Kick-off memo: outdoor camera drone

Inspection and small film crews want a multirotor drone with a three-axis stabilised camera gimbal that stays up for a full job. We plan 40 a year.

Flight
- 30 minutes of hover per charge, from 21.6 V lithium packs
- Hover power 1,300 W; rotors at no more than 3,550 rpm in the hover, for noise
- Take-off mass 9 kg, everything included
- If one motor fails, it must still come down under control

Camera
- Payload mount: four M3 on an 80 mm square, 1.1 kg for the gimbal with its camera
- The camera is a 300 g consumer camcorder: body 54 wide, 60 high and 133 mm long, with a 1/4-20 thread underneath. It is used with its side screen folded out, reaching 112 mm from the body's middle
- Pan at least 130° each way, roll 40° each way, tilt from level to straight down

Size and ground handling
- Turning rotors inside a 1.7 m circle; no taller than 600 mm
- Standing, with the camera level, the gimbal clears the ground by 80 mm
- Lands at 1.2 m/s without lasting damage
- A damaged arm is changed in the field in 15 minutes with hand tools
- The crew can cut power to all drives by hand from outside, and from the remote
- Light rain must not stop it

Cost
Build cost aim: €6,000. Tooling for the whole product: €3,000.

We are a small precision machining and assembly shop. We have no laminating room, and we don't make moulds.

**Design reasoning**

**What the brief comes to**

1. *Loads.* My mass estimate is 10.3 kg, already over the target; the two packs alone are 3.7 kg. The weight is 101 N. For control in wind I want thrust of twice that, so an arm in a set of four lifts 50.5 N. Landing at 1.2 m/s brings ½ × 10.3 × 1.2² = 7.4 J. If the gear gives about 11 mm, the peak is 2 × 7.4 / 0.011 = 1,350 N, some 340 N a leg and 13 g. This is an estimate.

**Eight rotors inside 1.7 m**

2. *Layout.* Four single rotors fit easily, but losing one leaves a corner without lift. Eight in a flat ring, at the propeller size below, need a radius of 483 / (2 sin 22.5°) = 631 mm even with tips touching. That makes a 1,745 mm circle, too large. I put one rotor above and one below each of four arms, on a 700 mm square. The tip circle is 1,473 mm. The price is that the lower rotors work in the upper ones' wash.

3. *Propeller.* The diameter is 483 mm. At the same thrust, 432 mm would need about 3,550 × (483/432)² = 4,440 rpm and 1,300 × 483/432 = 1,450 W. Both miss the brief.

4. *Energy.* Two 21.6 V, 20 Ah packs hold 864 Wh. Using 80 % at 1,300 W gives 32 minutes. One pack would save 1.85 kg but cannot give the half hour.

5. *Rotor drive.* The propeller needs 0.37 N m in the hover and 0.8 N m at full thrust. A direct outrunner gives 0.5 N m lasting and 0.8 N m peak, so there is no reducer. Two M3 screws 9 mm off the axis carry the torque: 0.8 / (2 × 0.009) = 44 N each. The shaft slides in two 696 bearings. A clip takes an upper rotor's lift. A wave washer, squeezed 0.8 mm at 43 N/mm, preloads the bearings with 34 N, above the 20 N or so of a lower rotor.

**Carrying lift without laminate**

6. *Arms.* Load-bearing carbon skins are out without a laminating room, so metal carries the load and the skin only fairs it. Each arm has a 22 × 1 mm 6061 tube. At the socket's mouth it sees 50.5 N × 297 mm = 15 N m, or 45 MPa on 331 mm³. One M4 bolt closes the slit socket on it. The phase wires run inside, so an arm comes off with one bolt and two plugs.

7. *Centre.* The four sockets sit between two 2 mm 7075 decks, 25 mm apart. The decks act as flanges: full thrust presses each side of the upper one with about 460 N. Both are rings, so the packs drop through them.

8. *Skins.* Centre shells, dome, belly and arm shells are sintered PA12, 1.4 to 1.6 mm thick. A mould for even one 290 mm shell would use up the tooling money. Closed arm shells need slots in their ribs to let the powder out.

**Standing clear of the camera**

9. *Landing gear.* Two bent loops of 16 × 1 mm tube stand 484 mm apart. They touch down on sleeves that lie 160 mm out from the sockets' mouths, so a leg's moment there is 340 N × 160 mm = 54 N m. At that load the bare tube (166 mm³) would see 327 MPa, above the yield of 6061-T6. A bonded inner tube raises the section to 262 mm³ and brings that to 208 MPa. Where the inner tube ends, 98 mm from the sleeve, the bare tube sees about 200 MPa.

**Holding the picture still**

10. *Isolation.* The gimbal hangs on twelve rubber balls between two plates. Four catches hold it if the balls tear.

11. *Drives.* Geared servos have backlash that shows in the picture, so all three axes use one size of direct drive: 0.11 N m lasting, 0.18 N m peak.
 - Pan turns about 0.9 kg at a radius near 0.1 m, 0.009 kg m². The lasting torque gives 12 rad/s², enough for 90°/s in 0.13 s. Its stop pin sees 0.18 / 0.0198 = 9 N.
 - Roll turns less inertia, but its yoke overhangs: about 7.4 N × 97 mm = 0.7 N m. Bearings 22 mm apart carry 33 N at the back and 40 N in front; the 8 mm of the other drives would make it 90 and 97 N. Only this drive gets a longer neck.
 - Tilt holds a 0.45 kg cradle that hangs about 1.5 mm low, at most 0.007 N m.

12. *Yoke.* A one-sided arm would leave the camera overhanging its tilt bearings, so the cradle is held at both ends. The open screen lies ahead of the idler arm. Its back passes 25 mm from the tilt axis, while the arm's rounded front corners reach 17 mm. The roll drive sits behind the camera, on a 45° arm, which keeps the stack low.

**Power, wires and weather**

13. *Supply.* Both packs feed a fused power board in the belly. A latching switch at the tail, or the remote, opens its transistor switches and takes the supply off all eleven drives without the processor. The controllers limit full throttle to 8 × 22 = 176 A, 88 A a pack.

14. *Gimbal leads.* They pass through the hollow pan shaft, cross roll in a bow from a clip on its axis, and cross tilt through the hollow idler pin.

15. *Air and rain.* Air enters at the nose, past a baffle with drains, and under the belly. A 30 mm fan blows it out through louvres at the tail. The dome closes on foam.

**Making, at 40 a year**
- Sintered: all skins.
- Laser-cut: decks, damper plates, cradle plate. The battery deck is 5052 because its end stops are folded up.
- Milled: sockets, motor mounts, pan arm, yoke arms, cheeks. Inside corners suit the cutter's radius.
- Turned: motor and drive bases, bells, rotors, shafts, adapters, pan housing. Bearing and stator seats are cut in one chucking.
- Sawn tube: spars, yoke tube, liners. Bent tube: landing loops, 50 mm radius.
- Routed beech: propellers, four of each hand.
- Bought: windings and magnets, bearings, packs, speed controllers, radios, fan, balls, camcorder.

**Assembly**
1. Screw the sockets between the two decks; bond on the lower shell.
2. Build boards, landing gear and battery deck into an underframe and hang it on four posts.
3. Bond on the upper shell, fit the speed controllers through the dome opening, close the belly.
4. Build each arm with its two motors, push it in, bolt it and plug it in.
5. Hang the damped pan drive, then pan arm, roll drive, yoke and camera; balance.
6. Strap in the packs with the stop switch pressed, close the dome, fit the propellers.

For service, the packs lift out through the dome, which opens the way to controllers and plugs. To reach the boards, the gimbal and the belly come off first; the equipment deck then comes down with the boards on it.

**Check against the brief**
The model below doesn't yet have the tail boom called for under "Power cut", the rain protection under "Light rain" or the means of noticing a failed motor under "One motor out", and it isn't released without them; the questions on mass and on the legs in the picture go to the buyer meanwhile.
- Take-off mass 9 kg: missed, about 10.3 kg. The half hour costs the second pack, and nylon with aluminium is heavier than laminate. I see no cheap way to take off 1.3 kg, so a question to the buyer: may it stay at 10.3 kg, or is a flight of about 21 minutes on one pack, at 10.3 − 1.85 = 8.45 kg, worth more? One pack's plug carries only 90 A, so the controllers would have to be limited to 11 A each, and full thrust would be about 1.6 times the weight, not twice.
- 21.6 V: met, two 21.6 V packs in parallel.
- 30 minutes: to be tested; 32 by calculation.
- 1,300 W and 3,550 rpm: to be tested; no slack in either. The tail boom and rain protection called for below, and longer stators if needed, would push both over, so their weight must be saved elsewhere.
- One motor out: to be tested. If the other diagonal takes two thirds of the weight, the failed motor's partner and those four rotors give about 17 N each, against 12.6 N in the hover. That needs 0.37 × 17 / 12.6 = 0.5 N m, just the motors' lasting torque, so there is no reserve. The flight controller must therefore start a landing by itself as soon as a motor fails, with the pilot still able to steer it clear of people. That isn't in the model yet: only a throttle lead runs to each speed controller, so how a failure is noticed has to be worked out. If the test shows windings overheating on the way down, the motors need longer stators, which add weight.
- Mount pattern: met, four M3 on an 80 mm square. Payload 1.1 kg: to be tested; a hard landing puts only about 1,350 × 1.1 / 10.3 / 4 = 36 N on each pillar, but I have no load rating for the rubber balls and must get one before release.
- Camera and open screen: met; 54 × 60 × 133 mm with the screen out to 112 mm, which clears the idler arm by 25 − 17 = 8 mm as it tilts.
- Gimbal travel: met; pan ±150° (130° asked), roll ±45° (40°), tilt ±90° (level to straight down), with hard stops at 152°, 46° and 92°.
- Circle: met, 1,473 of 1,700 mm. Height: met, 527 of 600 mm.
- Ground clearance: met, 102 mm under the tripod screw's ring against 80 mm.
- Landing at 1.2 m/s: to be tested. Before that, the 11 mm of give and the load when one leg touches first have to be worked out.
- Arm change in 15 minutes: to be tested.
- Power cut by hand and remote: by hand missed while the rotors turn; the rest to be tested with the finished power board. The switch lies behind a 217 mm gap between the rear rotors, so while they turn only the remote is safe. The switch must move to the end of a tail boom that reaches past the rotor tips, which lie 350 + 483 / 2 = 592 mm behind the centre. How far past, and how stiff the boom must be, has to be worked out; it adds weight.
- Light rain: to be tested; motors and gimbal drives are not sealed. The encoder boards need a protective coating, the propellers varnish, the camcorder a cover and the tail louvres, which face upwards, a hood. None of these is in the model yet.
- €6,000 and €3,000: not costed; parts and tooling must be priced before release. Printed skins, laser-cut decks, four equal arms and shared drives serve both.

Other trade-offs: the arms' first bending mode lies near 2,100 rpm and is crossed on every run-up. This stays open: the idle speed must be set above it, and the shaking on the way through measured. The gimbal has no brakes, so it goes slack without power. The fixed legs enter the picture when the camera pans towards them; the buyer has yet to say whether that will do.

design.py (build123d, millimetres) builds the pieces and their assembly, and ends with product, the parts list, where each made piece names the folder of its shop programs. Its other words: bodies: what moves as one, the first standing still; joins: how the copies of a body hold; joints: a tree, each at 0 in the pose drawn; stops: copies that meet at the end of a range; cables: drawn only; order: each copy with the way it comes from, and how far; show: about six seconds of the product at work; yearly: how many are made in a year; spec: the ratings, loads, sizes and flows of such a product; drives: what moves each axis; tools: tool points with their payload; balances: it walks, flies, swims or balances. Part 1 of 4:

FILE: design.py
"""Coaxial eight-rotor camera drone with a three-axis gimbal."""

import math
from functools import cache

from build123d import *


# ---------------------------------------------------------------- layout
# Heights count from the mid-plane of arms and pods. The nose points to -y.
MID_PLANE = 432
MOTOR_SQUARE = 700
REACH = MOTOR_SQUARE / math.sqrt(2)
ARM_ANGLES = (225, 315, 135, 45)  # front left, front right, rear left, rear right
BLADE_ANGLES = ((62, 161), (119, 31), (124, 33), (50, 143))  # upper and lower propeller of each arm, at rest
QUADRANTS = ((-1, -1), (1, -1), (-1, 1), (1, 1))
CLEAR = {2.5: 2.9, 3: 3.4, 4: 4.5}
PITCH = {3: 0.5, 4: 0.7, 6: 1}
LEAD_IN, CUTTER_CORNER, SLIT = 0.4, 5.2, 1
PRESS, BEARING_PRESS = 0.02, 0.012  # by which the seats of dowels and of bearings (N7) are small
SHEET, PLATE = 1.5, 2
SQUEEZE = 0.2  # by which a rubber grommet's radius is large
CLINCH_HOLE = 4.2
INSERT_HOLE, INSERT_LENGTH = 4, 4

# ---------------------------------------------------------------- skins
WALL = 1.6
SEAM, SEAM_GAP, GLUE_GAP = 175, 0.3, 0.2
NOSE, FLANK = 144, 130
ROOT_HALF_WIDTH, ROOT_TAPER = 36, 22
FULLNESS = {1: 2.6, -1: 3}  # of the sections above and below the mid-plane; 2 is an ellipse
CROWN = {  # distance from the centre, height
    1: ((0, 95), (25, 93), (50, 86), (75, 71), (95, 55), (115, 42), (140, 32), (SEAM, 25), (200, 22)),
    -1: ((0, 50), (132, 49), (152, 33), (SEAM, 23), (200, 20)),
}
LAP_HEIGHT, LAP_THICKNESS, LAP_PLAY = 3, 1.8, 0.2
DOME_CORNERS = ((64, -108), (106, -64), (95, 72), (62, 106))
DOME_WAIST, DOME_CORNER_RADIUS, DOME_PROUD = 96, 14, 0.4
DOME_SCREWS = ((0, -88), (87, 0), (0, 88), (-87, 0))
DOME_SEAT, DOME_FLOOR, DOME_WASHER = 56, 2, 0.5
LEDGE, GASKET, GASKET_FREE = 3.5, 2, 3  # the foam as squeezed and as sold
ANTENNA_SPOTS = ((-95, -95), (95, -95))
ANTENNA_PAD, ANTENNA_PAD_THICKNESS, SMA_HOLE = 36, 5, 6.5  # hole of an SMA bulkhead jack
BELLY_FLOOR, BELLY_TOP, BELLY_EDGE_RADIUS = -68, -29, 6
BELLY_PLANS = {  # height: a quarter of the outline, from nose to flank
    -5: ((0, 141), (48, 139), (84, 129), (100, 106), (107, 78), (112, 42), (113, 0)),
    -46: ((0, 135), (46, 132), (78, 122), (92, 102), (101, 77), (109, 41), (110, 0)),
    BELLY_FLOOR: ((0, 126), (44, 123), (72, 114), (85, 97), (93, 75), (102, 40), (104, 0)),
}
BELLY_SCREWS = [(34 * sx, 98 * sy) for sx, sy in QUADRANTS] + [(-68, 0), (68, 0)]  # the last two hold the flanks between the legs
VENT_WIDTH, VENT_HEIGHT, VENT_Z = 24, 4, -36
COWL_HALF_WIDTH, COWL_TOP, BROW_HALF_WIDTH, BROW_PROUD = 80, -17, 68, 1.5
BAFFLE_Y, BAFFLE_WIDTH, BAFFLE_BOW, DRAIN = -121, 40, 5, 3
FAN, FAN_HOLES, FAN_OPENING, LOUVRE, LOUVRES = (30, 30, 10), 24, 27, 3, 6  # a 30 mm fan
FAN_AT, FAN_SLOPE, FAN_PAD = (0, 116, 39.5), 38, 3
LOOP_X, LOOP_Y, LOOP_SPAN, LOOP_DROP, LOOP_WIRE, LOOP_RADIUS = 66, -96, 22, 27, 3, 4.5
LOOP_THREAD, LOOP_TIP = 10, 5.5  # the loops take a tag or a light line, not the aircraft's weight
LEG_LEAD_HOLE = (-71, -66)
SWITCH_AT, SWITCH_HOLE, SWITCH_WELL, SWITCH_WALL = (0, 137, -51), 16.2, 25, 3  # panel hole of a 16 mm stop switch
COMMAND_ANTENNAS = ((-45, 111), (45, 111))

# ---------------------------------------------------------------- arms
ARM_ROWS = (  # distance from the centre, half width, height above, depth below
    (SEAM, ROOT_HALF_WIDTH, 25, 23), (190, 31, 23, 21), (210, 26.5, 21, 19.5), (240, 23.5, 19.5, 18.5),
    (290, 21.5, 18.5, 18), (430, 18.5, 17, 16.5), (448, 20, 17, 16.5), (462, 28, 17.5, 17),
)
ARM_WALL = 1.4
ARM_RIBS, RIB = (206, 290, 370, 444), 2
POD_RADIUS, POD_HALF_HEIGHT, POD_OPENING, POD_BARREL, POD_SHOULDER = 44.5, 23, 37.5, 1.3, 5
SPAR_D, SPAR_WALL, SPAR_SEAT = 22, 1, 22.1
SOCKET_START, SOCKET_END, SOCKET_WIDTH, SOCKET_HEIGHT, SOCKET_WAY = 132, 198, 25.5, 25, 18
SOCKET_LUGS = [(r, 16 * s) for r in (136, 161) for s in (-1, 1)]
SOCKET_WINDOWS, SOCKET_WINDOW = (150, 174), 16
LUG_RADIUS, LUG_THREAD = 4, 7.5
ARM_SCREW_AT, ARM_SCREW_SEAT, PAD_HALF_WIDTH, PAD_LENGTH = 188, 28, 17, 10
ARM_SCREW_SLEEVE, BOSS_PLAY = 8, 0.5
MOUNT_HEIGHT, MOUNT_RING, MOUNT_NOSE, MOUNT_SEAT, MOUNT_WAY, MOUNT_DOWEL = 25, 27, -41, -17, 13, -30  # the way keeps the phase wires off the shafts' ends
SPAR_START, SPAR_END = 140, REACH + MOUNT_SEAT

# ---------------------------------------------------------------- rotor motors, from the mount's face outward
MOTOR_PILOT, MOTOR_SCREW_RADIUS = 22, 15
BASE_D, BASE_FLOOR, BASE_WELL, BEARING_TUBE = 47, 3, 41, 19
STATOR_BORE, STATOR_D, STATOR_FROM, STATOR_TO = 44, 65.2, 6.5, 13.5
MOTOR_BEARING = (6, 15, 5, 8.9)  # 696: bore, outside, width, inner ring
MOTOR_BEARINGS_AT = (-2, 9)
TUBE_TOP = MOTOR_BEARINGS_AT[1] + MOTOR_BEARING[2]
BELL_D, BELL_SPIGOT, RING_FROM, RING_TO = 72, 69.6, 4.5, 16
BELL_INSIDE, BELL_TOP, BELL_HUB_TOP = 17, 19.5, 23
BELL_WINDOW, BELL_SPOKE, WINDOW_RADIUS = (15, 32), 8, 3.5
ADAPTER_D, ADAPTER_TOP, GRUB_AT = 26, 43, 32
DRIVE_SCREW_RADIUS = 9
SHAFT_D, SHAFT_COLLAR, SHAFT_FROM, SHAFT_TO, SHAFT_THREAD = 6, 8.6, -4.5, 63.5, 9
SHAFT_FLAT, SHAFT_FLAT_LENGTH = 2.5, 7
SHIM, CLIP_GROOVE, CLIP_THICKNESS = 0.5, 5, 0.7  # groove for a DIN 6799 clip
PRELOAD_GAP = 1.2  # under the shaft's collar, for a wave washer that is 2 high when free
COLLAR_AT, CLIP_AT = TUBE_TOP + PRELOAD_GAP, MOTOR_BEARINGS_AT[0] - SHIM - CLIP_THICKNESS
PROP_D, HUB_THICKNESS, WASHER_D, WASHER_THICKNESS = 483, 12, 27, 2.5
WASHER_AT = ADAPTER_TOP + HUB_THICKNESS
BLADE_ROWS = (  # radius, chord, blade angle, thickness, sweep, rise, share of aerofoil
    (0, 30, 0, 13.5, 0, 0, 0), (11, 27, 0, 13.5, 0, 0, 0), (22, 22.5, 9, 10.5, 0, 0, 0.2), (36, 25, 18, 7.5, 0, -0.2, 0.7),
    (56, 34, 18, 5.8, -1, -0.4, 1), (82, 41, 15, 5, -1, -0.4, 1), (120, 41, 12.5, 4.4, 0.5, 0, 1), (160, 35, 10.5, 3.6, 1.5, 0.7, 1),
    (200, 25, 9, 2.8, 1.5, 1.5, 1), (228, 15.5, 8, 2, 1, 2.2, 1), (PROP_D / 2, 8, 7.5, 1.6, 0.5, 2.5, 1),
)
BLADE_CAMBER, BLADE_TAPER = 0.4, 0.7  # of the thickness; the trailing edge is about 0.5 thick at 95 % of the chord

# ---------------------------------------------------------------- decks and what they carry, all
MAIN_DECK_TOP, UPPER_DECK_Z = -SOCKET_HEIGHT / 2, SOCKET_HEIGHT / 2
MAIN_DECK_Z = MAIN_DECK_TOP - PLATE  # these two decks are the flanges between the arms: full thrust presses the upper one with 460 N a side
BATTERY_DECK_Z, EQUIPMENT_DECK_Z = -37.5, -61
EQUIPMENT_Z = EQUIPMENT_DECK_Z + SHEET
WELL_X, WELL_Y, DECK_X, DECK_Y, DECK_TIP = 82, 90, 114, 120, 167
PACK, PACK_CORNER, PACK_HANDLE = (66, 173, 74), 11, (16, 64, 20)  # 3 x 8 upright 21700 cells
PACK_X, PACK_PAD, PACK_PADS_Y = 38, (56, 14, 3), (-72, -25, 25, 72)
PACK_Z = BATTERY_DECK_Z + SHEET + PACK_PAD[2]
PLUG_WINDOW, PLUG_WINDOW_Y, PLUG_NOTCH = (44, 28), 48, (52, 17)  # through these a hand reaches the power board's outlets from the dome
STRAP_Y, STRAP_WIDTH, STRAP_THICKNESS = 70, 16, 1.2
STOP_WIDTH, STOP_HEIGHT, STOP_RADIUS, STOP_PAD = 30, 14, 1.5, (28, 10, 2)
STOP_Y = PACK[1] / 2 + STOP_PAD[2] - STOP_RADIUS
POST_D = 9
ESC = (45, 24, 9)
ESC_FROM, ESC_OUT = 26, (104, 107)  # along its side of the deck; from the centre at nose and tail, and at the flanks
DECK_SLOT, DECK_SLOT_OUT, LEAD_SLOT = (40, 14), (104, 100), (70, 11)
POWER_BOARD, POWER_BOARD_SPACER, BOARD_CORNER = (116, 80, 2), 3, 3
OUTLETS_ALONG, OUTLETS_OUT = (34, 8), (40.6, 55.6)  # their mouths at nose and tail, and at the flanks
POWER_BOARD_HOLES = [(50 * sx, 35 * sy) for sx, sy in QUADRANTS]
PACK_LEADS, PACK_LEAD_HOLE = (16, 27), 4.4  # plus and minus, from the board's middle
POWER_PLUGS = {"flight": (-11, -36), "radios": (10, -36), "video": (-14.5, 36), "cut": (-5.5, 36), "stop": (5.5, 36), "gimbal": (19.5, 35.5)}
FLIGHT_BOARD, FLIGHT_BOARD_Y, FLIGHT_BOARD_DAMPER = (53, 53, 1.6), -70, 6
FLIGHT_BOARD_HOLES = [(22.5 * sx, 22.5 * sy) for sx, sy in QUADRANTS]  # 45 mm board stack
FLIGHT_PLUGS = {"flight": (-7, 21), "radios": (8, 21), "satellite": (-7, -21), "stop": (7, -21), "gimbal": (-21, 9), "left": (-21, -9),
                "right": (21, -12), "telemetry": (21, 0), "command": (21, 11)}
RADIO, RADIO_X, RADIO_Y = (22, 44, 11), 51, 70
SIGNAL_BOX, SIGNAL_BOX_Y = (45, 46, 19), 79
GNSS_D, GNSS_HEIGHT, GNSS_EARS, GNSS_Z = 50, 12, 30, 82

# ---------------------------------------------------------------- landing gear
LEG_D, LEG_WALL, LEG_BEND, LEG_SEAT = 16, 1, 50, 16.1
LEG_ROOT = Vector(90, 52, -62)
SLEEVE_D, SLEEVE_LENGTH, SLEEVE_Y = 19, 40, 140
LEG_KNEE = Vector(242, 262, SLEEVE_D / 2 - MID_PLANE)
LEG_WAY = (LEG_KNEE - LEG_ROOT).normalized()
LEG_LEAN, LEG_BEARING = math.degrees(math.acos(-LEG_WAY.Z)), math.degrees(math.atan2(LEG_WAY.Y, LEG_WAY.X))
LEG_TOP, LEG_BOLT, NOSE_FROM, NOSE_TO, NOSE_D = -6, 21, -3, 30, 20  # along the leg from its root
LINER_D, LINER_BORE, LINER_TO = 13.8, 12, 160
BLOCK_BACK, BLOCK_WIDTH = -40, 21
BLOCK_BOTTOM, BLOCK_TOP = EQUIPMENT_Z - LEG_ROOT.Z, BATTERY_DECK_Z - LEG_ROOT.Z
BLOCK_WINDOW, BLOCK_FLANGE = (-36.5, -6), 5
BLOCK_POST, BLOCK_TOP_SCREW, BLOCK_BOTTOM_SCREWS = 1, -30, (-30, -22)
TIES_AT = (48, 122, 168)

# ---------------------------------------------------------------- gimbal
PILLAR_SPOTS = [(40 * sx, 40 * sy) for sx, sy in QUADRANTS]  # 80 mm gimbal mount
PILLAR_D, PILLAR_LENGTH = 7, 13
BALL_D, BALL_GAP, BALL_NECK, BALL_RING = 15, 16, 8, 12.5
CATCH_D, CATCH_FLANGE, CATCH_HOLE, CATCH_GAP = 5.5, 14, 10, 4
UPPER_PLATE_Z = EQUIPMENT_DECK_Z - PILLAR_LENGTH - SHEET
LOWER_PLATE_Z = UPPER_PLATE_Z - BALL_GAP - SHEET
PAN_Z, AXES_Z = -135, -272
AXES_Y = -42  # tilt lies ahead of pan, so that all that pans is balanced
PAN_STOP, ROLL_STOP, TILT_STOP = 152, 46, 92  # degrees each way; the controller keeps to 150, 45 and 90
STOP_PIN, PAN_STOP_RADIUS, TILT_STOP_RADIUS, SKIRT_RELIEF, HORN = (3, 10), 19.8, 13, 3.5, 3
HOUSING_NECK, HOUSING_D, HOUSING_SHOULDER, HOUSING_BOTTOM = 35, 40, 11, -26  # from the pan drive's back
# One size of direct drive serves all three axes; its heights count from the back of a drive without a neck
DRIVE_D, DRIVE_LENGTH, DRIVE_FLANGE = 36, 27, 9.5
DRIVE_SCREWS = [(7 * sx, 12 * sy) for sx, sy in QUADRANTS]
DRIVE_BEARING = (8, 16, 5, 10.6)  # 688: bore, outside, width, inner ring
DRIVE_BEARINGS_AT = (8.5, 16.5)
DRIVE_TUBE, DRIVE_STATOR_D, DRIVE_STATOR_FROM, DRIVE_STATOR_TO = 18, 29.4, 12, 20
DRIVE_SPIGOT, DRIVE_RING_FROM, DRIVE_RING_TO, DRIVE_INSIDE = 33.4, 10.3, 23.5, 22.5
DRIVE_BORE, DRIVE_SHAFT_END, DRIVE_NUT_AT, DRIVE_WIRE_RADIUS = 5, 2.8, 4, 14
DRIVE_PILOT, DRIVE_PILOT_LENGTH, DRIVE_RECESS = 8, 1.5, 1.5
ENCODER_D, ENCODER_SEAT, NUT_ROOM, NUT_ROOM_DEPTH = 23, 1.6, 20, 7.5
ROLL_NECK, ROLL_COVER = 14, 2  # the roll drive's back lies so much further out, which parts its bearings under the overhanging yoke; a disc covers its winding
DRIVE_NECKS = (0, ROLL_NECK, 0)  # pan, roll, tilt
PAN_ARM_WIDTH, PAN_ARM_PAD, PAN_ARM_DEPTH, PAN_ARM_KNEE, PAN_ARM_SKIN = 22, 6, 13, 40, 2
ROLL_Y = 140 + ROLL_NECK  # from here on, places count from the crossing of roll and tilt
TUBE_D, TUBE_WALL, TUBE_SEAT, CLAMP_DEPTH, CLAMP_HEIGHT = 16, 1, 16.1, 21, 32
TUBE_Y = ROLL_Y - ROLL_NECK - DRIVE_LENGTH - CLAMP_DEPTH / 2
TILT_X, TILT_PLATE = -111, 4
YOKE_BOSS, YOKE_BEAM, YOKE_FLANGE = 24, 20, 3
MOTOR_ARM_X, IDLER_ARM_X = (-104, -82), (60, 82)
MOTOR_BEAM_X, IDLER_BEAM_X = (-104, -92), (68, 82)
IDLER_BLOCK = (-13, 28, 26)  # from, to along y; height
CONTROLLER, CONTROLLER_SCREWS = (13, 41, 26), (-8, 23)
CHEEK, CHEEK_GAP, CHEEK_SCREWS = 6, 2, (-13, 13)
CHEEKS_X = (TILT_X + DRIVE_LENGTH, IDLER_ARM_X[0] - CHEEK_GAP - CHEEK)
CRADLE_TOP, CRADLE_THICKNESS, CRADLE_WIDTH = -24, 4, 44
CAMERA_X, CAMERA_FRONT, CAMERA_BACK, CAMERA_WIDTH, CAMERA_HEIGHT = -5, -62, 65, 54, 60
LENS_D, LENS_Z = 57, 7
SCREEN_Y, SCREEN_TO, SCREEN_HEIGHT, SCREEN_Z = -30, 107, 42, 4
GYRO, GYRO_X = (38, 28, 13), -54
STALK_HEIGHT, STALK_WIDTH, STALK_TOE = 34, 16, 5

DOWN = (Align.CENTER, Align.CENTER, Align.MAX)
UP = (Align.CENTER, Align.CENTER, Align.MIN)


# ================================================================ features
def facing(origin, z_dir, x_dir=None):
    return Location(Plane(origin=origin, x_dir=x_dir, z_dir=z_dir))


def polar(radius, degrees, across=0):
    return Vector(radius, across).rotate(Axis.Z, degrees)


def drill(d, depth):
    """A plain hole, down from each location."""
    Cylinder(d / 2, depth, align=DOWN, mode=Mode.SUBTRACT)


def tap(d, depth):
    """A blind thread, with its core hole three pitches deeper."""
    drill(d, depth)
    drill(d - PITCH[d], depth + 3 * PITCH[d])


def ream(d, depth):
    """A seat with its lead-in."""
    drill(d, depth)
    Cone(d / 2, d / 2 + LEAD_IN, LEAD_IN, align=DOWN, mode=Mode.SUBTRACT)


def outline(points):
    """A face through corners (x, y) or (x, y, radius)."""
    with BuildSketch(mode=Mode.PRIVATE) as face:
        Polygon(*[p[:2] for p in points], align=None)
        for x, y, radius in (p for p in points if len(p) > 2):
            fillet(face.vertices().sort_by_distance((x, y, 0))[0], radius)
    return face.sketch


def all_round(quarter):
    """The corners of one quadrant, mirrored about both axes."""
    half = [*quarter, *[(x, -y, *r) for x, y, *r in reversed(quarter)]]
    return half + [(-x, y, *r) for x, y, *r in reversed(half)]


def turn(points):
    """Revolves a section of (radius, height) corners about z."""
    revolve(Plane.XZ * outline(points), Axis.Z)


def sleeve(bore, outside, low, high):
    with BuildPart() as part:
        turn([(bore / 2, low), (outside / 2, low), (outside / 2, high), (bore / 2, high)])
    return part.part


def faired(rows, x):
    """The row at x, on smooth curves through the given rows that never overshoot them."""
    def slope(i, k):
        rates = [(b[k] - a[k]) / (b[0] - a[0]) for a, b in zip(rows[max(i - 1, 0):], rows[max(i, 1):i + 2])]
        if len(rates) == 1:
            return rates[0] if rows[i][0] else 0
        return 2 * math.prod(rates) / sum(rates) if math.prod(rates) > 0 else 0

    i = min(max(sum(row[0] <= x for row in rows), 1), len(rows) - 1) - 1
    a, b = rows[i], rows[i + 1]
    step = b[0] - a[0]
    t = (x - a[0]) / step
    return [a[k] + (b[k] - a[k]) * t * t * (3 - 2 * t) + step * t * (1 - t) * ((1 - t) * slope(i, k) - t * slope(i + 1, k)) for k in range(1, len(a))]


def ease(x, start, end):
    t = min(max((x - start) / (end - start), 0), 1)
    return t * t * (3 - 2 * t)


def closed_curve(points):
    return Wire([Edge.make_spline(points, periodic=True, parameters=list(range(len(points) + 1)))])


def steps(start, end, count):
    return [start + (end - start) * k / count for k in range(count + 1)]


# ================================================================ centre body
def crown(side, radius, wall):
    """Height of the body's ridge, or of a surface that lies a wall further in."""
    inner, here, outer = (faired(CROWN[side], abs(radius + step))[0] for step in (-1, 0, 1))
    return here - wall * math.hypot(1, (outer - inner) / 2)


def rim(reach, u, wall):
    """The body's outline in plan, from the middle of a side (u = 0) to the arm's root (u = 1)."""
    taper = math.radians(ROOT_TAPER)
    corner = polar(SEAM - wall, 45, ROOT_HALF_WIDTH + wall * (math.tan(taper) - 1 / math.cos(taper)))
    hollow = corner.Y - reach + wall
    return Vector(corner.X * u, reach - wall + hollow * abs(u) ** (math.tan(math.pi / 4 - taper) * corner.X / hollow))


def skin_point(side, reach, u, angle, wall):
    """A point of the skin between the rim (angle 0) and the ridge that leads to an arm (90)."""
    n, edge, ridge = FULLNESS[side], rim(reach, u, wall), polar((SEAM - wall) * u, 45)
    c, s = abs(math.cos(math.radians(angle))), math.sin(math.radians(angle))
    spot = ridge + (edge - ridge) * (c / (c ** n + s ** n) ** (1 / n))
    out = abs(spot.Y ** 2 - spot.X ** 2) / (edge.Y ** 2 - edge.X ** 2)
    fall = 1 - max(1 - out ** n, 0) ** (1 / n) if angle else 1
    if side > 0:  # round the dome the skin follows the dome's own curve
        fall *= 1 - (1 - ease(out, 0.4, 0.95)) * (1 - ease(u, 0.65, 1))
    return Vector(spot.X, spot.Y, side * crown(side, spot.length, wall) * (1 - fall))


@cache
def hull(side, wall=0):
    """The upper (1) or lower (-1) half of the centre body, or the room in it."""
    faces = []
    for reach in (NOSE, FLANK):
        lines = [Edge.make_spline([skin_point(side, reach, u, angle, wall) for u in steps(0, 1, 10)], parameters=list(range(11))) for angle in steps(0, 90, 12)]
        patch = Shell.make_loft([Wire([line]) for line in lines]).face()
        if reach == FLANK:
            patch = patch.mirror(Plane((0, 0, 0), z_dir=(1, -1, 0)))
        faces += [patch, patch.mirror(Plane.YZ), patch.mirror(Plane.XZ), patch.rotate(Axis.Z, 180)]
    edges = [edge for face in faces for edge in face.edges()]
    floor = [edge for edge in edges if abs((edge @ 0.5).Z) < 1e-6]
    for angle in ARM_ANGLES:
        arch = [edge for edge in edges if abs((edge @ 0.5).dot(polar(1, angle)) - SEAM + wall) < 1e-3]
        floor.append(Edge.make_line(*[end for edge in arch for end in (edge @ 0, edge @ 1) if abs(end.Z) < 1e-6]))
        faces.append(Face(Wire([*arch, floor[-1]])))
    return Solid(Shell([*faces, Face(Wire(floor))])).fix()


def dome_layer(outer, inner):
    """What lies between two surfaces at those depths under the crown."""
    radii = steps(0, 140, 14)
    top, bottom = (Edge.make_spline([(r, 0, crown(1, r, depth)) for r in radii], [(1, 0, 0), (1, 0, -0.3)]) for depth in (outer, inner))
    return Solid.revolve(Face(Wire([top, Edge.make_line(top @ 1, bottom @ 1), bottom, Edge.make_line(bottom @ 0, top @ 0)])), 360, Axis.Z)


@cache
def dome_prism(grow):
    """The dome's outline in plan, grown by so much."""
    front, shoulder, hip, rear = DOME_CORNERS
    with BuildSketch(mode=Mode.PRIVATE) as plan:
        with BuildLine():
            for sx in (1, -1):
                Line((sx * front[0], front[1]), (sx * shoulder[0], shoulder[1]))
                ThreePointArc((sx * shoulder[0], shoulder[1]), (sx * DOME_WAIST, 0), (sx * hip[0], hip[1]))
                Line((sx * hip[0], hip[1]), (sx * rear[0], rear[1]))
            ThreePointArc(front, (0, -DOME_WAIST), (-front[0], front[1]))
            ThreePointArc(rear, (0, DOME_WAIST), (-rear[0], rear[1]))
        make_face()
        fillet(plan.vertices(), DOME_CORNER_RADIUS)
        if grow:
            offset(amount=grow)
    return Solid.extrude(plan.face(), (0, 0, 110))


def belly_plan(z, inset):
    quarter = BELLY_PLANS[z]
    flank, nose = quarter[-1][0], quarter[0][1]
    half = [*quarter, *[(x, -y) for x, y in quarter[-2::-1]]]
    return [(x * (1 - inset / flank), y * (1 - inset / nose)) for x, y in half + [(-x, y) for x, y in half[-2:0:-1]]]


def belly_tub(wall):
    """The belly's outer body, or the room in it."""
    levels = {z: belly_plan(z, wall) for z in BELLY_PLANS}
    tub = Solid.make_loft([closed_curve([(x, y, max(z, BELLY_FLOOR + wall)) for x, y in plan]) for z, plan in levels.items()])
    return tub.fillet(BELLY_EDGE_RADIUS - wall, tub.faces().sort_by(Axis.Z)[0].edges())


def lap(outer, inner):
    """Four strips that follow the rim between two depths."""
    with BuildSketch(mode=Mode.PRIVATE) as strips:
        for reach, angles in ((NOSE, (0, 180)), (FLANK, (90, 270))):
            a, b = (Edge.make_spline([rim(reach, u, depth) for u in steps(-0.9, 0.9, 18)]) for depth in (outer, inner))
            for angle in angles:
                add(Face(Wire([a, Edge.make_line(a @ 1, b @ 1), b, Edge.make_line(b @ 0, a @ 0)])).rotate(Axis.Z, angle))
    return strips.sketch


def socket_ways():
    with PolarLocations(SEAM, 4, 45):
        Box(10, SOCKET_WIDTH + 2 * GLUE_GAP, SOCKET_HEIGHT + 2 * GLUE_GAP, mode=Mode.SUBTRACT)


FAN_PLACE = Pos(FAN_AT) * Rot(-FAN_SLOPE, 0, 0)
FAN_SCREWS = [(sx * FAN_HOLES / 2, sy * FAN_HOLES / 2) for sx, sy in QUADRANTS]


def louvres():
    with BuildSketch(mode=Mode.PRIVATE) as slots:
        for k in range(LOUVRES):
            y = FAN_OPENING * ((k + 0.5) / LOUVRES - 0.5)
            with Locations((0, y)):
                SlotOverall(2 * math.sqrt((FAN_OPENING / 2) ** 2 - y * y), LOUVRE)
        with Locations(FAN_SCREWS):
            Circle(CLEAR[3] / 2)
    return slots.sketch


@cache
def make_upper_shell():
    ledge_top = WALL - DOME_PROUD + GASKET
    with BuildPart() as part:
        add(hull(1))
        add(hull(1, WALL), mode=Mode.SUBTRACT)
        add(dome_layer(WALL * 0.6, ledge_top + WALL) & dome_prism(3))
        add(dome_prism(0), mode=Mode.SUBTRACT)
        add(dome_layer(ledge_top, ledge_top + WALL / 2 + 2) & dome_prism(1.5).cut(dome_prism(-LEDGE)))
        for x, y in DOME_SCREWS:
            with Locations(Location((x, y, DOME_SEAT), math.degrees(math.atan2(y, x)))):
                Cylinder(4, 12, align=DOWN)
                with Locations((4, 0, -7)):
                    Box(8, 6, 5, align=DOWN)
                drill(INSERT_HOLE, INSERT_LENGTH + 3)
        with Locations([(x, y, ANTENNA_PAD) for x, y in ANTENNA_SPOTS]):
            Cylinder(6, ANTENNA_PAD_THICKNESS, align=DOWN)
            drill(SMA_HOLE, 10)
        # The fan's pad, cut flat inside and out
        extrude(FAN_PLACE * Pos(0, 0, -FAN_PAD) * outline(all_round([(FAN[0] / 2 + 3, FAN[1] / 2 + 3, 4)])), FAN_PAD, dir=Plane(FAN_PLACE).z_dir)
        with Locations(FAN_PLACE * Pos(0, 0, -FAN_PAD)):
            Box(FAN[0] + 1, FAN[1] + 1, FAN[2], align=DOWN, mode=Mode.SUBTRACT)
        extrude(FAN_PLACE * louvres(), 2 * FAN_PAD, both=True, mode=Mode.SUBTRACT)
        socket_ways()
    return part.part


@cache
def make_lower_shell():
    with BuildPart() as part:
        add(hull(-1))
        add(hull(-1, WALL), mode=Mode.SUBTRACT)
        extrude(lap(WALL / 2, WALL + LAP_PLAY + LAP_THICKNESS), -LAP_HEIGHT, dir=(0, 0, 1))
        extrude(lap(WALL + LAP_PLAY, WALL + LAP_PLAY + LAP_THICKNESS), LAP_HEIGHT, dir=(0, 0, 1))
        opening = Face(closed_curve([(x, y, -10) for x, y in belly_plan(-46, WALL + 0.6)]))
        extrude(opening, 50, dir=(0, 0, -1), mode=Mode.SUBTRACT)
        socket_ways()
    return part.part


@cache
def make_dome():
    with BuildPart() as part:
        add(dome_layer(-DOME_PROUD, WALL - DOME_PROUD) & dome_prism(-SEAM_GAP))
        for x, y in DOME_SCREWS:
            add(Solid.make_cylinder(5, 15, Plane((x, y, DOME_SEAT))) & dome_layer(0.4, 20))
        with Locations([(x, y, DOME_SEAT + DOME_FLOOR) for x, y in DOME_SCREWS]):
            Cylinder(3.3, 15, align=UP, mode=Mode.SUBTRACT)
            drill(CLEAR[3], 5)
        # The satellite receiver hangs under the crown
        with Locations([(s * GNSS_EARS, 0, GNSS_Z) for s in (-1, 1)]):
            Cylinder(4, 9.6, align=UP)
            Cylinder(INSERT_HOLE / 2, INSERT_LENGTH + 2, align=UP, mode=Mode.SUBTRACT)
    return part.part


@cache
def make_dome_gasket():
    with BuildPart() as part:
        add(dome_layer(WALL - DOME_PROUD + GASKET - GASKET_FREE, WALL - DOME_PROUD + GASKET) & dome_prism(-0.4).cut(dome_prism(-LEDGE + 0.1)))
        with Locations([(x, y, 0) for x, y in DOME_SCREWS]):
            Cylinder(5.2, 80, align=UP, mode=Mode.SUBTRACT)
    return part.part


def leg_socket_place(sx, sy):
    return Location((sx * LEG_ROOT.X, sy * LEG_ROOT.Y, LEG_ROOT.Z), math.degrees(math.atan2(sy * LEG_WAY.Y, sx * LEG_WAY.X)))


def leg_spot(u, v=0):
    """A point in plan, along and across the rear right leg socket."""
    spot = LEG_ROOT + polar(u, LEG_BEARING, v)
    return spot.X, spot.Y


def leg_spots(*along):
    return [(sx * leg_spot(u)[0], sy * leg_spot(u)[1]) for sx, sy in QUADRANTS for u in along]


LOOP_LEGS = [(side * LOOP_X + end * LOOP_SPAN / 2, LOOP_Y) for side in (-1, 1) for end in (-1, 1)]


SWITCH_PLACE = facing(SWITCH_AT, (0, 1, 0), (1, 0, 0))
HARNESS_Y = 24  # where the gimbal's plug hangs under the belly


def on_nose(corners, proud):
    """A patch of that outline, seen from the front, which stands so far proud of the lower shell."""
    half = corners + [(-x, z, *r) for x, z, *r in reversed(corners)]
    return hull(-1, -SEAM_GAP - proud) & Solid.extrude((Plane.XZ.offset(NOSE + 10) * outline(half)).face(), (0, 45, 0))


def baffle_plan():
    with BuildSketch(mode=Mode.PRIVATE) as plan:
        with BuildLine():
            ThreePointArc((-BAFFLE_WIDTH / 2, BAFFLE_Y), (0, BAFFLE_Y + BAFFLE_BOW), (BAFFLE_WIDTH / 2, BAFFLE_Y))
            offset(amount=WALL / 2)
        make_face()
    return plan.sketch


@cache
def make_belly():
    vent_top = VENT_Z + VENT_HEIGHT / 2
    with BuildPart() as part:
        add(belly_tub(0))
        split(bisect_by=Plane.XY.offset(BELLY_TOP), keep=Keep.BOTTOM)
        # The cowl laps up over the lower shell, and its brow dips to the vent
        add(on_nose([(COWL_HALF_WIDTH, COWL_TOP, 4), (COWL_HALF_WIDTH, -50)], WALL))
        add(on_nose([(BROW_HALF_WIDTH, COWL_TOP - 1), (BROW_HALF_WIDTH, COWL_TOP - 3), (VENT_WIDTH / 2, vent_top + 1.5, 60)], WALL + BROW_PROUD))
        with Locations(SWITCH_PLACE):
            Cylinder(SWITCH_WELL / 2 + WALL, 16, align=DOWN)
        add(belly_tub(WALL), mode=Mode.SUBTRACT)
        add(hull(-1, -SEAM_GAP), mode=Mode.SUBTRACT)
        with Locations(SWITCH_PLACE):
            Cylinder(SWITCH_HOLE / 2 + 4, SWITCH_WALL, align=DOWN)
            drill(SWITCH_HOLE, SWITCH_WALL)
            with Locations((0, 0, -SWITCH_WALL)):
                drill(SWITCH_WELL, 18)
        # Rain that enters the vent meets the baffle and runs out through the drains
        extrude(Pos(0, 0, BELLY_FLOOR + WALL / 2) * baffle_plan(), BELLY_TOP - BELLY_FLOOR - WALL, dir=(0, 0, 1))
        with Locations([(x, y, EQUIPMENT_DECK_Z) for x, y in BELLY_SCREWS]):
            Cylinder(4.5, EQUIPMENT_DECK_Z - BELLY_FLOOR - 0.5, align=DOWN)
            drill(CLEAR[3], 10)
        with BuildSketch(Plane.XY.offset(BELLY_FLOOR - 1)):
            with Locations(PILLAR_SPOTS):
                Circle(PILLAR_D / 2 + 0.75)
            with Locations(LOOP_LEGS):
                Circle(CLEAR[3] / 2)
            with Locations(COMMAND_ANTENNAS):
                Circle(SMA_HOLE / 2)
            with Locations((0, BAFFLE_Y + 1.5)), GridLocations(8, 0, 2, 1):
                Circle(DRAIN / 2)
            with Locations(LEG_LEAD_HOLE):
                Circle(2.5)
            with Locations((0, HARNESS_Y + 8)):  # way for the gimbal harness
                RectangleRounded(18, 20, 5)
            with Locations((0, 75)), GridLocations(0, 8, 1, 4):  # air inlet and drain
                SlotOverall(40, 3)
        extrude(amount=WALL + 2, mode=Mode.SUBTRACT)
        with BuildSketch(Plane.XY.offset(BELLY_FLOOR - 1)):
            with Locations([leg_socket_place(sx, sy) * Pos(21, 0, -LEG_ROOT.Z) for sx, sy in QUADRANTS]):
                RectangleRounded(66, BLOCK_WIDTH + 2, 4)
        extrude(amount=45, mode=Mode.SUBTRACT)
        with BuildSketch(Plane.XZ.offset(NOSE)):
            with Locations((0, VENT_Z)):
                SlotOverall(VENT_WIDTH, VENT_HEIGHT)
        extrude(amount=-20, mode=Mode.SUBTRACT)
    return part.part


@cache
def make_tether_loop():
    x = LOOP_SPAN / 2
    with BuildPart() as part:
        with BuildLine(Plane.XZ) as path:
            FilletPolyline((-x, LOOP_TIP), (-x, -LOOP_DROP), (x, -LOOP_DROP), (x, LOOP_TIP), radius=LOOP_RADIUS)
        with BuildSketch(Plane((-x, 0, LOOP_TIP))):
            Circle(LOOP_WIRE / 2)
        sweep(path=path.line)
    return part.part


# ================================================================ decks
DECK_SCREWS = [tuple(polar(r, angle, w))[:2] for angle in ARM_ANGLES for r, w in SOCKET_LUGS]


# For each rotor: the way its speed controller points, and the way out from the centre to it
STATIONS = [ways for sx, sy in QUADRANTS for ways in ((Vector(sx, 0), Vector(0, sy)), (Vector(0, sy), Vector(sx, 0)))]
DECK_SLOTS = [Rot(0, 0, 90 * k) * Pos(0, DECK_SLOT_OUT[k % 2], 0) for k in range(4)]  # the supply plugs pass through them


def deck_ring():
    tip = [tuple(polar(DECK_TIP, 45, w))[:2] for w in (21, -21)]
    with BuildSketch(mode=Mode.PRIVATE) as ring:
        add(outline(all_round([(tip[0][0] - tip[0][1] + DECK_Y, DECK_Y, 15), (*tip[0], 5), (*tip[1], 5), (DECK_X, DECK_X - tip[1][0] + tip[1][1], 15)])))
        RectangleRounded(2 * WELL_X, 2 * WELL_Y, 12, mode=Mode.SUBTRACT)
        with Locations(DECK_SCREWS):
            Circle(CLEAR[3] / 2, mode=Mode.SUBTRACT)
        with PolarLocations(SOCKET_WINDOWS[0], 4, 45):
            Circle(SOCKET_WINDOW / 2, mode=Mode.SUBTRACT)
        with Locations(DECK_SLOTS[::2]):
            SlotOverall(*DECK_SLOT, mode=Mode.SUBTRACT)
    return ring.sketch


@cache
def make_main_deck():
    with BuildPart() as part:
        with BuildSketch():
            add(deck_ring())
            with Locations(DECK_SLOTS[1::2]):
                SlotOverall(*DECK_SLOT, mode=Mode.SUBTRACT)
            with Locations(leg_spots(BLOCK_POST)):
                Circle(CLEAR[4] / 2, mode=Mode.SUBTRACT)
        extrude(amount=PLATE)
    return part.part


@cache
def make_upper_deck():
    with BuildPart() as part:
        with BuildSketch():
            add(deck_ring())
            with Locations(leg_spots(BLOCK_POST)):
                Circle(4.5, mode=Mode.SUBTRACT)
            with GridLocations(108, 2 * ESC_OUT[0], 2, 2):
                SlotOverall(44, 14, mode=Mode.SUBTRACT)
            with GridLocations(WELL_X + DECK_X, 44, 2, 2):
                SlotOverall(36, 16, rotation=90, mode=Mode.SUBTRACT)
        extrude(amount=PLATE)
    return part.part


def battery_deck_floor():
    edge = PACK_X + PACK[0] / 2 + 6
    with BuildSketch(mode=Mode.PRIVATE) as floor:
        add(outline(all_round([(edge, STOP_Y, 8), (edge, 61, 2), (*leg_spot(7, 6), 3), (*leg_spot(7, -7), 3), (edge + 2, 26, 10),
                               (edge + 2, PLUG_NOTCH[1], 3), (*PLUG_NOTCH, 6)])))
        with Locations(leg_spots(BLOCK_POST)):
            Circle(CLEAR[4] / 2, mode=Mode.SUBTRACT)
        with Locations(leg_spots(BLOCK_TOP_SCREW)):
            Circle(CLEAR[3] / 2, mode=Mode.SUBTRACT)
        SlotOverall(*LEAD_SLOT, rotation=90, mode=Mode.SUBTRACT)
        with GridLocations(0, 2 * STRAP_Y, 1, 2):
            RectangleRounded(2 * PACK_X - PACK[0] + 1, STRAP_WIDTH + 2, 1, mode=Mode.SUBTRACT)
        with GridLocations(2 * PACK_X + PACK[0] + STRAP_THICKNESS, 2 * STRAP_Y, 2, 2):
            RectangleRounded(3, STRAP_WIDTH + 2, 1, mode=Mode.SUBTRACT)
        with GridLocations(2 * PACK_X, 2 * PLUG_WINDOW_Y, 2, 2):
            RectangleRounded(*PLUG_WINDOW, 8, mode=Mode.SUBTRACT)
        with GridLocations(58, 0, 2, 1):
            RectangleRounded(28, 2 * PLUG_NOTCH[1], 8, mode=Mode.SUBTRACT)
    return floor.sketch


@cache
def make_battery_deck():
    outer = STOP_RADIUS + SHEET
    stop = outline([(STOP_Y, 0), (STOP_Y + outer, 0, outer - 0.001), (STOP_Y + outer, STOP_HEIGHT), (STOP_Y + STOP_RADIUS, STOP_HEIGHT),
                    (STOP_Y + STOP_RADIUS, SHEET, STOP_RADIUS - 0.001), (STOP_Y, SHEET)])
    with BuildPart() as part:
        extrude(battery_deck_floor(), SHEET)
        for sx, sy in QUADRANTS:
            extrude(Plane((sx * PACK_X, 0, 0), (0, sy, 0), (sy, 0, 0)) * stop, STOP_WIDTH / 2, both=True)
    return part.part


BOARD_NUTS = POWER_BOARD_HOLES + [(x, y + FLIGHT_BOARD_Y) for x, y in FLIGHT_BOARD_HOLES]


@cache
def make_equipment_deck():
    with BuildPart() as part:
        with BuildSketch():
            add(outline(all_round([(62, 104, 12), (62, 48, 5), (*leg_spot(-17.5, 9), 3), (*leg_spot(-17.5, -9), 3), (74, 12, 10)])))
            with Locations(PILLAR_SPOTS + leg_spots(*BLOCK_BOTTOM_SCREWS)):
                Circle(CLEAR[3] / 2, mode=Mode.SUBTRACT)
            with Locations(BELLY_SCREWS + BOARD_NUTS):
                Circle(CLINCH_HOLE / 2, mode=Mode.SUBTRACT)
            RectangleRounded(88, 48, 10, mode=Mode.SUBTRACT)
            with Locations((0, HARNESS_Y + 18)):
                RectangleRounded(18, 18, 5, mode=Mode.SUBTRACT)
            with GridLocations(0, -2 * FLIGHT_BOARD_Y + 4, 1, 2):
                RectangleRounded(32, 32, 8, mode=Mode.SUBTRACT)
            with GridLocations(2 * RADIO_X, 2 * RADIO_Y, 2, 2):
                SlotOverall(32, 10, rotation=90, mode=Mode.SUBTRACT)
        extrude(amount=SHEET)
    return part.part


POST_LENGTH = MAIN_DECK_Z - BATTERY_DECK_Z - SHEET
POST_OUTSIDE = [(POST_D / 2 - LEAD_IN, 0), (POST_D / 2, LEAD_IN), (POST_D / 2, POST_LENGTH - LEAD_IN), (POST_D / 2 - LEAD_IN, POST_LENGTH)]


@cache
def make_deck_post():
    with BuildPart() as part:
        turn([(CLEAR[4] / 2, 0), *POST_OUTSIDE, (CLEAR[4] / 2, POST_LENGTH)])
    return part.part


def bare_board(size, holes):
    with BuildPart() as part:
        with BuildSketch():
            RectangleRounded(size[0], size[1], BOARD_CORNER)
            with Locations(holes):
                Circle(1.6, mode=Mode.SUBTRACT)
        extrude(amount=size[2])
    return part.part


@cache
def make_power_board():
    with BuildPart() as part:
        add(bare_board(POWER_BOARD, POWER_BOARD_HOLES))
        with Locations([(0, side * y) for side in (-1, 1) for y in PACK_LEADS]):
            Hole(PACK_LEAD_HOLE / 2)
    return part.part


@cache
def make_flight_controller():
    return bare_board(FLIGHT_BOARD, FLIGHT_BOARD_HOLES)


# ================================================================ arms
def oval(x, half, high, low):
    points = []
    for angle in range(0, 360, 15):
        c, s = math.cos(math.radians(angle)), math.sin(math.radians(angle))
        n = FULLNESS[1 if s > 0 else -1]
        r = (abs(c) ** n + abs(s) ** n) ** (-1 / n)
        points.append((x, half * r * c, (high if s > 0 else low) * r * s))
    return closed_curve(points)


def arm_body(wall):
    stations = steps(SEAM + SEAM_GAP + wall, ARM_ROWS[-1][0] - wall, 26)
    return Solid.make_loft([oval(x, *(size - wall for size in faired(ARM_ROWS, x))) for x in stations])


def pod_body(wall):
    radius, high = POD_RADIUS - wall, POD_HALF_HEIGHT - wall
    with BuildSketch(Plane.XZ, mode=Mode.PRIVATE) as section:
        with BuildLine():
            Polyline((radius - 2 * POD_BARREL, -high), (0, -high), (0, high), (radius - 2 * POD_BARREL, high))
            ThreePointArc((radius - 2 * POD_BARREL, -high), (radius, 0), (radius - 2 * POD_BARREL, high))
        make_face()
        fillet(section.vertices().group_by(Axis.X)[-1], POD_SHOULDER - wall)
    return Solid.revolve(section.sketch.face(), 360, Axis.Z).moved(Pos(REACH, 0, 0))


@cache
def make_arm_shell():
    with BuildPart() as room:
        add(arm_body(ARM_WALL))
        add(pod_body(ARM_WALL))
        with Locations([(x, 0, 0) for x in ARM_RIBS]):
            Box(RIB, 80, 80, mode=Mode.SUBTRACT)
        with Locations([facing((ARM_SCREW_AT, s * (PAD_HALF_WIDTH + BOSS_PLAY), 0), (0, s, 0)) for s in (-1, 1)]):
            Cylinder(ARM_SCREW_SLEEVE / 2 + 1.8, 25, align=UP, mode=Mode.SUBTRACT)
    with BuildPart() as part:
        add(arm_body(0))
        add(pod_body(0))
        add(room.part, mode=Mode.SUBTRACT)
        with Locations((REACH, 0, 0)):
            Cylinder(POD_OPENING, 60, mode=Mode.SUBTRACT)
        with BuildSketch(Plane.YZ.offset(SEAM)):
            RectangleRounded(2 * (PAD_HALF_WIDTH + BOSS_PLAY), SOCKET_HEIGHT + 2 * BOSS_PLAY, 0.5)
        extrude(amount=4, mode=Mode.SUBTRACT)
        for x in ARM_RIBS:
            with BuildSketch(Plane.YZ.offset(x)):
                Circle(SPAR_D / 2 + GLUE_GAP)
                SlotOverall(2 * faired(ARM_ROWS, x)[0] - 6, 6)  # drains the powder
            extrude(amount=RIB, both=True, mode=Mode.SUBTRACT)
        with Locations(facing((ARM_SCREW_AT, 0, 0), (0, 1, 0))):
            Hole(ARM_SCREW_SLEEVE / 2 + BOSS_PLAY / 2)
    return part.part


SPAR_PIN_HOLE, SPAR_DOWEL_HOLE, DOWEL = 4.2, 3.2, (3, 26)


@cache
def make_arm_spar():
    with BuildPart() as part:
        with BuildSketch(Plane.YZ.offset(SPAR_START)):
            Circle(SPAR_D / 2)
            Circle(SPAR_D / 2 - SPAR_WALL, mode=Mode.SUBTRACT)
        extrude(amount=SPAR_END - SPAR_START)
        with Locations(facing((ARM_SCREW_AT, 0, 0), (0, 1, 0))):
            Hole(SPAR_PIN_HOLE / 2)
        with Locations((REACH + MOUNT_DOWEL, 0, 0)):
            Hole(SPAR_DOWEL_HOLE / 2)
    return part.part


def socket_plan():
    with BuildSketch(mode=Mode.PRIVATE) as plan:
        with Locations(((SOCKET_START + SOCKET_END) / 2, 0)):
            Rectangle(SOCKET_END - SOCKET_START, SOCKET_WIDTH)
        for r in {r for r, _ in SOCKET_LUGS}:
            with Locations((r, 0)):
                SlotCenterToCenter(2 * SOCKET_LUGS[1][1], 2 * LUG_RADIUS, rotation=90)
        with Locations((ARM_SCREW_AT, 0)):
            RectangleRounded(PAD_LENGTH, 2 * PAD_HALF_WIDTH, 0.5)
        offset(amount=CUTTER_CORNER)
        offset(amount=-CUTTER_CORNER)
    return plan.sketch


@cache
def make_arm_socket():
    """Its nose is slit into two jaws, which the arm's bolt draws onto the spar."""
    with BuildPart() as part:
        extrude(socket_plan(), SOCKET_HEIGHT / 2, both=True)
        with Locations(facing((SOCKET_END, 0, 0), (1, 0, 0))):
            ream(SPAR_SEAT, SOCKET_END - SPAR_START)
            drill(SOCKET_WAY, SOCKET_END)
        with Locations([(x, 0, 0) for x in SOCKET_WINDOWS]):
            Hole(SOCKET_WINDOW / 2)
        with Locations([facing((r, w, s * SOCKET_HEIGHT / 2), (0, 0, s)) for r, w in SOCKET_LUGS for s in (-1, 1)]):
            tap(3, LUG_THREAD)
        with Locations(facing((ARM_SCREW_AT, 0, 0), (0, 1, 0))):
            Hole(CLEAR[4] / 2)
        with Locations((SOCKET_WINDOWS[1], 0, 0)):
            Box(SOCKET_END - SOCKET_WINDOWS[1], SLIT, SOCKET_HEIGHT, align=(Align.MIN, Align.CENTER, Align.CENTER), mode=Mode.SUBTRACT)
    return part.part


MOTOR_SCREWS = [tuple(polar(MOTOR_SCREW_RADIUS, angle))[:2] for angle in ARM_ANGLES]
MOUNT_THREAD = 8


def mount_plan():
    with BuildSketch(mode=Mode.PRIVATE) as plan:
        Circle(MOUNT_RING / 2)
        with PolarLocations(0, 2, 45, 180):
            SlotCenterToCenter(2 * MOTOR_SCREW_RADIUS, 2 * LUG_RADIUS)
        with Locations((MOUNT_NOSE, 0)):
            Rectangle(-MOUNT_NOSE + MOTOR_SCREWS[0][0], SOCKET_WIDTH, align=(Align.MIN, Align.CENTER))
        offset(amount=CUTTER_CORNER)
        offset(amount=-CUTTER_CORNER)
    return plan.sketch


@cache
def make_motor_mount():
    with BuildPart() as part:
        extrude(mount_plan(), MOUNT_HEIGHT / 2, both=True)
        with Locations([facing((0, 0, s * MOUNT_HEIGHT / 2), (0, 0, s)) for s in (-1, 1)]):
            ream(MOTOR_PILOT, MOUNT_HEIGHT / 2)
        with Locations(facing((MOUNT_NOSE, 0, 0), (-1, 0, 0))):
            ream(SPAR_SEAT, MOUNT_SEAT - MOUNT_NOSE)
            drill(MOUNT_WAY, 70)
        with Locations([facing((x, y, s * MOUNT_HEIGHT / 2), (0, 0, s)) for x, y in MOTOR_SCREWS for s in (-1, 1)]):
            tap(3, MOUNT_THREAD)
        with Locations((MOUNT_DOWEL, 0, 0)):
            Hole((DOWEL[0] - PRESS) / 2)
    return part.part


# ================================================================ rotors
def bearing_seats(bearing, at, mouth):
    """The bore for two bearings, with a shoulder between them that touches their outer rings only."""
    radius, low, high = (bearing[1] - BEARING_PRESS) / 2, at[0] + bearing[2], at[1]
    top = high + bearing[2]
    return [(radius + 0.3, mouth), (radius, mouth + 0.3), (radius, low), (radius - 1, low), (radius - 1, high), (radius, high), (radius, top - 0.3), (radius + 0.3, top)]


BASE_OUTSIDE = [(MOTOR_PILOT / 2 - 0.5, MOTOR_BEARINGS_AT[0]), (MOTOR_PILOT / 2 - 0.02, MOTOR_BEARINGS_AT[0] + 0.48), (MOTOR_PILOT / 2 - 0.02, 0), (BASE_D / 2, 0),
                (BASE_D / 2, STATOR_FROM), (STATOR_BORE / 2 - 0.02, STATOR_FROM), (STATOR_BORE / 2 - 0.02, TUBE_TOP - 0.48), (STATOR_BORE / 2 - 0.5, TUBE_TOP)]
BASE_INSIDE = bearing_seats(MOTOR_BEARING, MOTOR_BEARINGS_AT, MOTOR_BEARINGS_AT[0])
BASE_VENT, BASE_VENTS = 7, [tuple(polar(15.5, angle))[:2] for angle in range(0, 360, 90)]


@cache
def make_motor_base():
    with BuildPart() as part:
        turn(BASE_OUTSIDE + BASE_INSIDE[::-1])
        add(sleeve(BEARING_TUBE, BASE_WELL, BASE_FLOOR, TUBE_TOP), mode=Mode.SUBTRACT)
        with Locations(MOTOR_SCREWS):
            Hole(CLEAR[3] / 2)
        with Locations(BASE_VENTS):
            Hole(BASE_VENT / 2)
    return part.part


BELL_OUTSIDE = [(BELL_SPIGOT / 2 - 0.32, RING_TO - 1.5), (BELL_SPIGOT / 2 - 0.02, RING_TO - 1.2), (BELL_SPIGOT / 2 - 0.02, RING_TO), (BELL_D / 2, RING_TO),
                (BELL_D / 2, BELL_TOP, 2), (ADAPTER_D / 2 + 1.5, BELL_TOP), (ADAPTER_D / 2, BELL_TOP + 1.5), (ADAPTER_D / 2, BELL_HUB_TOP)]
BELL_RECESS = [(SHAFT_D / 2, BELL_INSIDE), (BELL_SPIGOT / 2 - 1.7, BELL_INSIDE), (BELL_SPIGOT / 2 - 1.7, RING_TO - 1.5)]
DRIVE_SCREW_SPOTS = [(s * DRIVE_SCREW_RADIUS, 0) for s in (-1, 1)]


def bell_windows():
    with BuildSketch(mode=Mode.PRIVATE) as windows:
        Circle(BELL_WINDOW[1])
        Circle(BELL_WINDOW[0], mode=Mode.SUBTRACT)
        with PolarLocations(0, 2, 0, 180):
            Rectangle(BELL_D, BELL_SPOKE, mode=Mode.SUBTRACT)
        fillet(windows.vertices(), WINDOW_RADIUS)
    return windows.sketch.rotate(Axis.Z, 45)

@cache
def make_motor_bell():
    with BuildPart() as part:
        turn([*BELL_OUTSIDE, (SHAFT_D / 2, BELL_HUB_TOP), *BELL_RECESS])
        extrude(bell_windows(), BELL_HUB_TOP, mode=Mode.SUBTRACT)
        with Locations(DRIVE_SCREW_SPOTS):
            Hole(1.5)
    return part.part


ADAPTER_OUTSIDE = [(ADAPTER_D / 2 - LEAD_IN, BELL_HUB_TOP), (ADAPTER_D / 2, BELL_HUB_TOP + LEAD_IN), (ADAPTER_D / 2, ADAPTER_TOP - LEAD_IN), (ADAPTER_D / 2 - LEAD_IN, ADAPTER_TOP)]
ADAPTER_BORE, ADAPTER_LIGHTENING = 6.05, 6
LIGHTENING_SPOTS = [tuple(polar(8.5, angle))[:2] for angle in ARM_ANGLES]


@cache
def make_propeller_adapter():
    with BuildPart() as part:
        turn([(ADAPTER_BORE / 2, BELL_HUB_TOP), *ADAPTER_OUTSIDE, (ADAPTER_BORE / 2, ADAPTER_TOP)])
        with Locations((0, 0, ADAPTER_TOP)):
            with Locations(DRIVE_SCREW_SPOTS):
                Hole(CLEAR[3] / 2)
            with Locations(LIGHTENING_SPOTS):
                Hole(ADAPTER_LIGHTENING / 2)
        with Locations(facing((0, ADAPTER_D / 2, GRUB_AT), (0, 1, 0))):
            drill(3, ADAPTER_D / 2)
    return part.part


WASHER_OUTSIDE = [(WASHER_D / 2, 0), (WASHER_D / 2, WASHER_THICKNESS - 1.2), (WASHER_D / 2 - 1.2, WASHER_THICKNESS)]
WASHER_BORE = 6.2


@cache
def make_propeller_washer():
    with BuildPart() as part:
        turn([(WASHER_BORE / 2, 0), *WASHER_OUTSIDE, (WASHER_BORE / 2, WASHER_THICKNESS)])
        with Locations(DRIVE_SCREW_SPOTS):
            Hole(CLEAR[3] / 2)
    return part.part


JOURNAL, BELL_SEAT = SHAFT_D / 2 - 0.005, SHAFT_D / 2 - 0.01  # radii; both slide, so the wave washer preloads the bearings
SHAFT_OUTSIDE = [(JOURNAL - LEAD_IN, SHAFT_FROM), (JOURNAL, SHAFT_FROM + LEAD_IN), (JOURNAL, COLLAR_AT), (SHAFT_COLLAR / 2, COLLAR_AT), (SHAFT_COLLAR / 2, BELL_INSIDE),
                 (BELL_SEAT, BELL_INSIDE), (BELL_SEAT, SHAFT_TO - 0.7), (BELL_SEAT - 0.7, SHAFT_TO)]


@cache
def make_motor_shaft():
    with BuildPart() as part:
        turn([(0, SHAFT_FROM), *SHAFT_OUTSIDE, (0, SHAFT_TO)])
        add(sleeve(CLIP_GROOVE, SHAFT_COLLAR, CLIP_AT - 0.05, CLIP_AT + CLIP_THICKNESS + 0.05), mode=Mode.SUBTRACT)
        with Locations((0, SHAFT_FLAT + 1, GRUB_AT)):
            Box(SHAFT_COLLAR, 2, SHAFT_FLAT_LENGTH, mode=Mode.SUBTRACT)
    return part.part


def blade_section(radius, hand):
    """The blade's section at that radius; its leading edge lies to +y on an anticlockwise (1) propeller."""
    chord, angle, thickness, sweep_back, rise, foil = faired(BLADE_ROWS, radius)
    n, points = 4 - 2 * foil, []
    for around in range(-90, 271, 18):
        c, s = math.cos(math.radians(around)), math.sin(math.radians(around))
        r = (abs(c) ** n + abs(s) ** n) ** (-1 / n)
        camber = BLADE_CAMBER * foil * thickness * (1 - (r * c) ** 2)
        points.append((chord / 2 * r * c, thickness / 2 * r * s * (1 + BLADE_TAPER * foil * r * c) / (1 + BLADE_TAPER * foil / 4) + camber))
    along = (Vector(points[1]) - Vector(points[-2])) / 2
    curve = Edge.make_spline(points, [along, along], parameters=list(range(len(points))), scale=False)
    return Wire([Plane((radius, hand * sweep_back, rise), (0, hand, 0), (hand, 0, 0)).location * Rot(0, 0, angle) * curve])


PROP_BORE, PROP_SCREW_HOLE, HUB_FACE = 6.1, 3.2, 44


def blade(hand):
    return Solid.make_loft([blade_section(PROP_D / 2 * t * (0.35 + 0.65 * t * (2 - t)), hand) for t in steps(0, 1, 24)])


def propeller(hand):
    with BuildPart() as part:
        with PolarLocations(0, 2):
            add(blade(hand))
        with Locations([facing((0, 0, s * HUB_THICKNESS / 2), (0, 0, -s)) for s in (-1, 1)]):
            drill(HUB_FACE, 3)
        Hole(PROP_BORE / 2)
        with Locations(DRIVE_SCREW_SPOTS):
            Hole(PROP_SCREW_HOLE / 2)
    return part.part


@cache
def make_upper_propeller():
    return propeller(1)


@cache
def make_lower_propeller():
    return propeller(-1)


# ================================================================ landing gear
LEG_PATH = [Vector(p.X, s * p.Y, p.Z) for p, s in ((LEG_ROOT + LEG_WAY * LEG_TOP, -1), (LEG_KNEE, -1), (LEG_KNEE, 1), (LEG_ROOT + LEG_WAY * LEG_TOP, 1))]
LEG_BOLT_HOLE, LEG_BOLT_SEAT, SPOT_FACE = 4.2, 9.3, 10


def along_leg(t):
    """A place on the leg's axis in its socket: z runs down the leg, y is level."""
    return Rot(0, 180 - LEG_LEAN, 0) * Pos(0, 0, t)


@cache
def make_landing_loop():
    with BuildPart() as part:
        with BuildLine() as path:
            FilletPolyline(*LEG_PATH, radius=LEG_BEND)
        with BuildSketch(Plane(LEG_PATH[0], z_dir=LEG_PATH[1] - LEG_PATH[0])):
            Circle(LEG_D / 2)
            Circle(LEG_D / 2 - LEG_WALL, mode=Mode.SUBTRACT)
        sweep(path=path.line)
        with Locations([leg_socket_place(1, sy) * along_leg(LEG_BOLT) * Rot(90, 0, 0) for sy in (-1, 1)]):
            Cylinder(LEG_BOLT_HOLE / 2, 2 * LEG_D, mode=Mode.SUBTRACT)
    return part.part


@cache
def make_leg_liner():
    with BuildPart() as part:
        with BuildSketch(Plane.YZ.offset(LEG_TOP)):
            Circle(LINER_D / 2)
            Circle(LINER_BORE / 2, mode=Mode.SUBTRACT)
        extrude(amount=LINER_TO - LEG_TOP)
        with Locations(facing((LEG_BOLT, 0, 0), (0, 1, 0))):
            Hole(CLEAR[4] / 2)
    return part.part


def beside_leg(t, out):
    spot = (along_leg(t) * Pos(-out, 0, 0)).position
    return spot.X, spot.Z
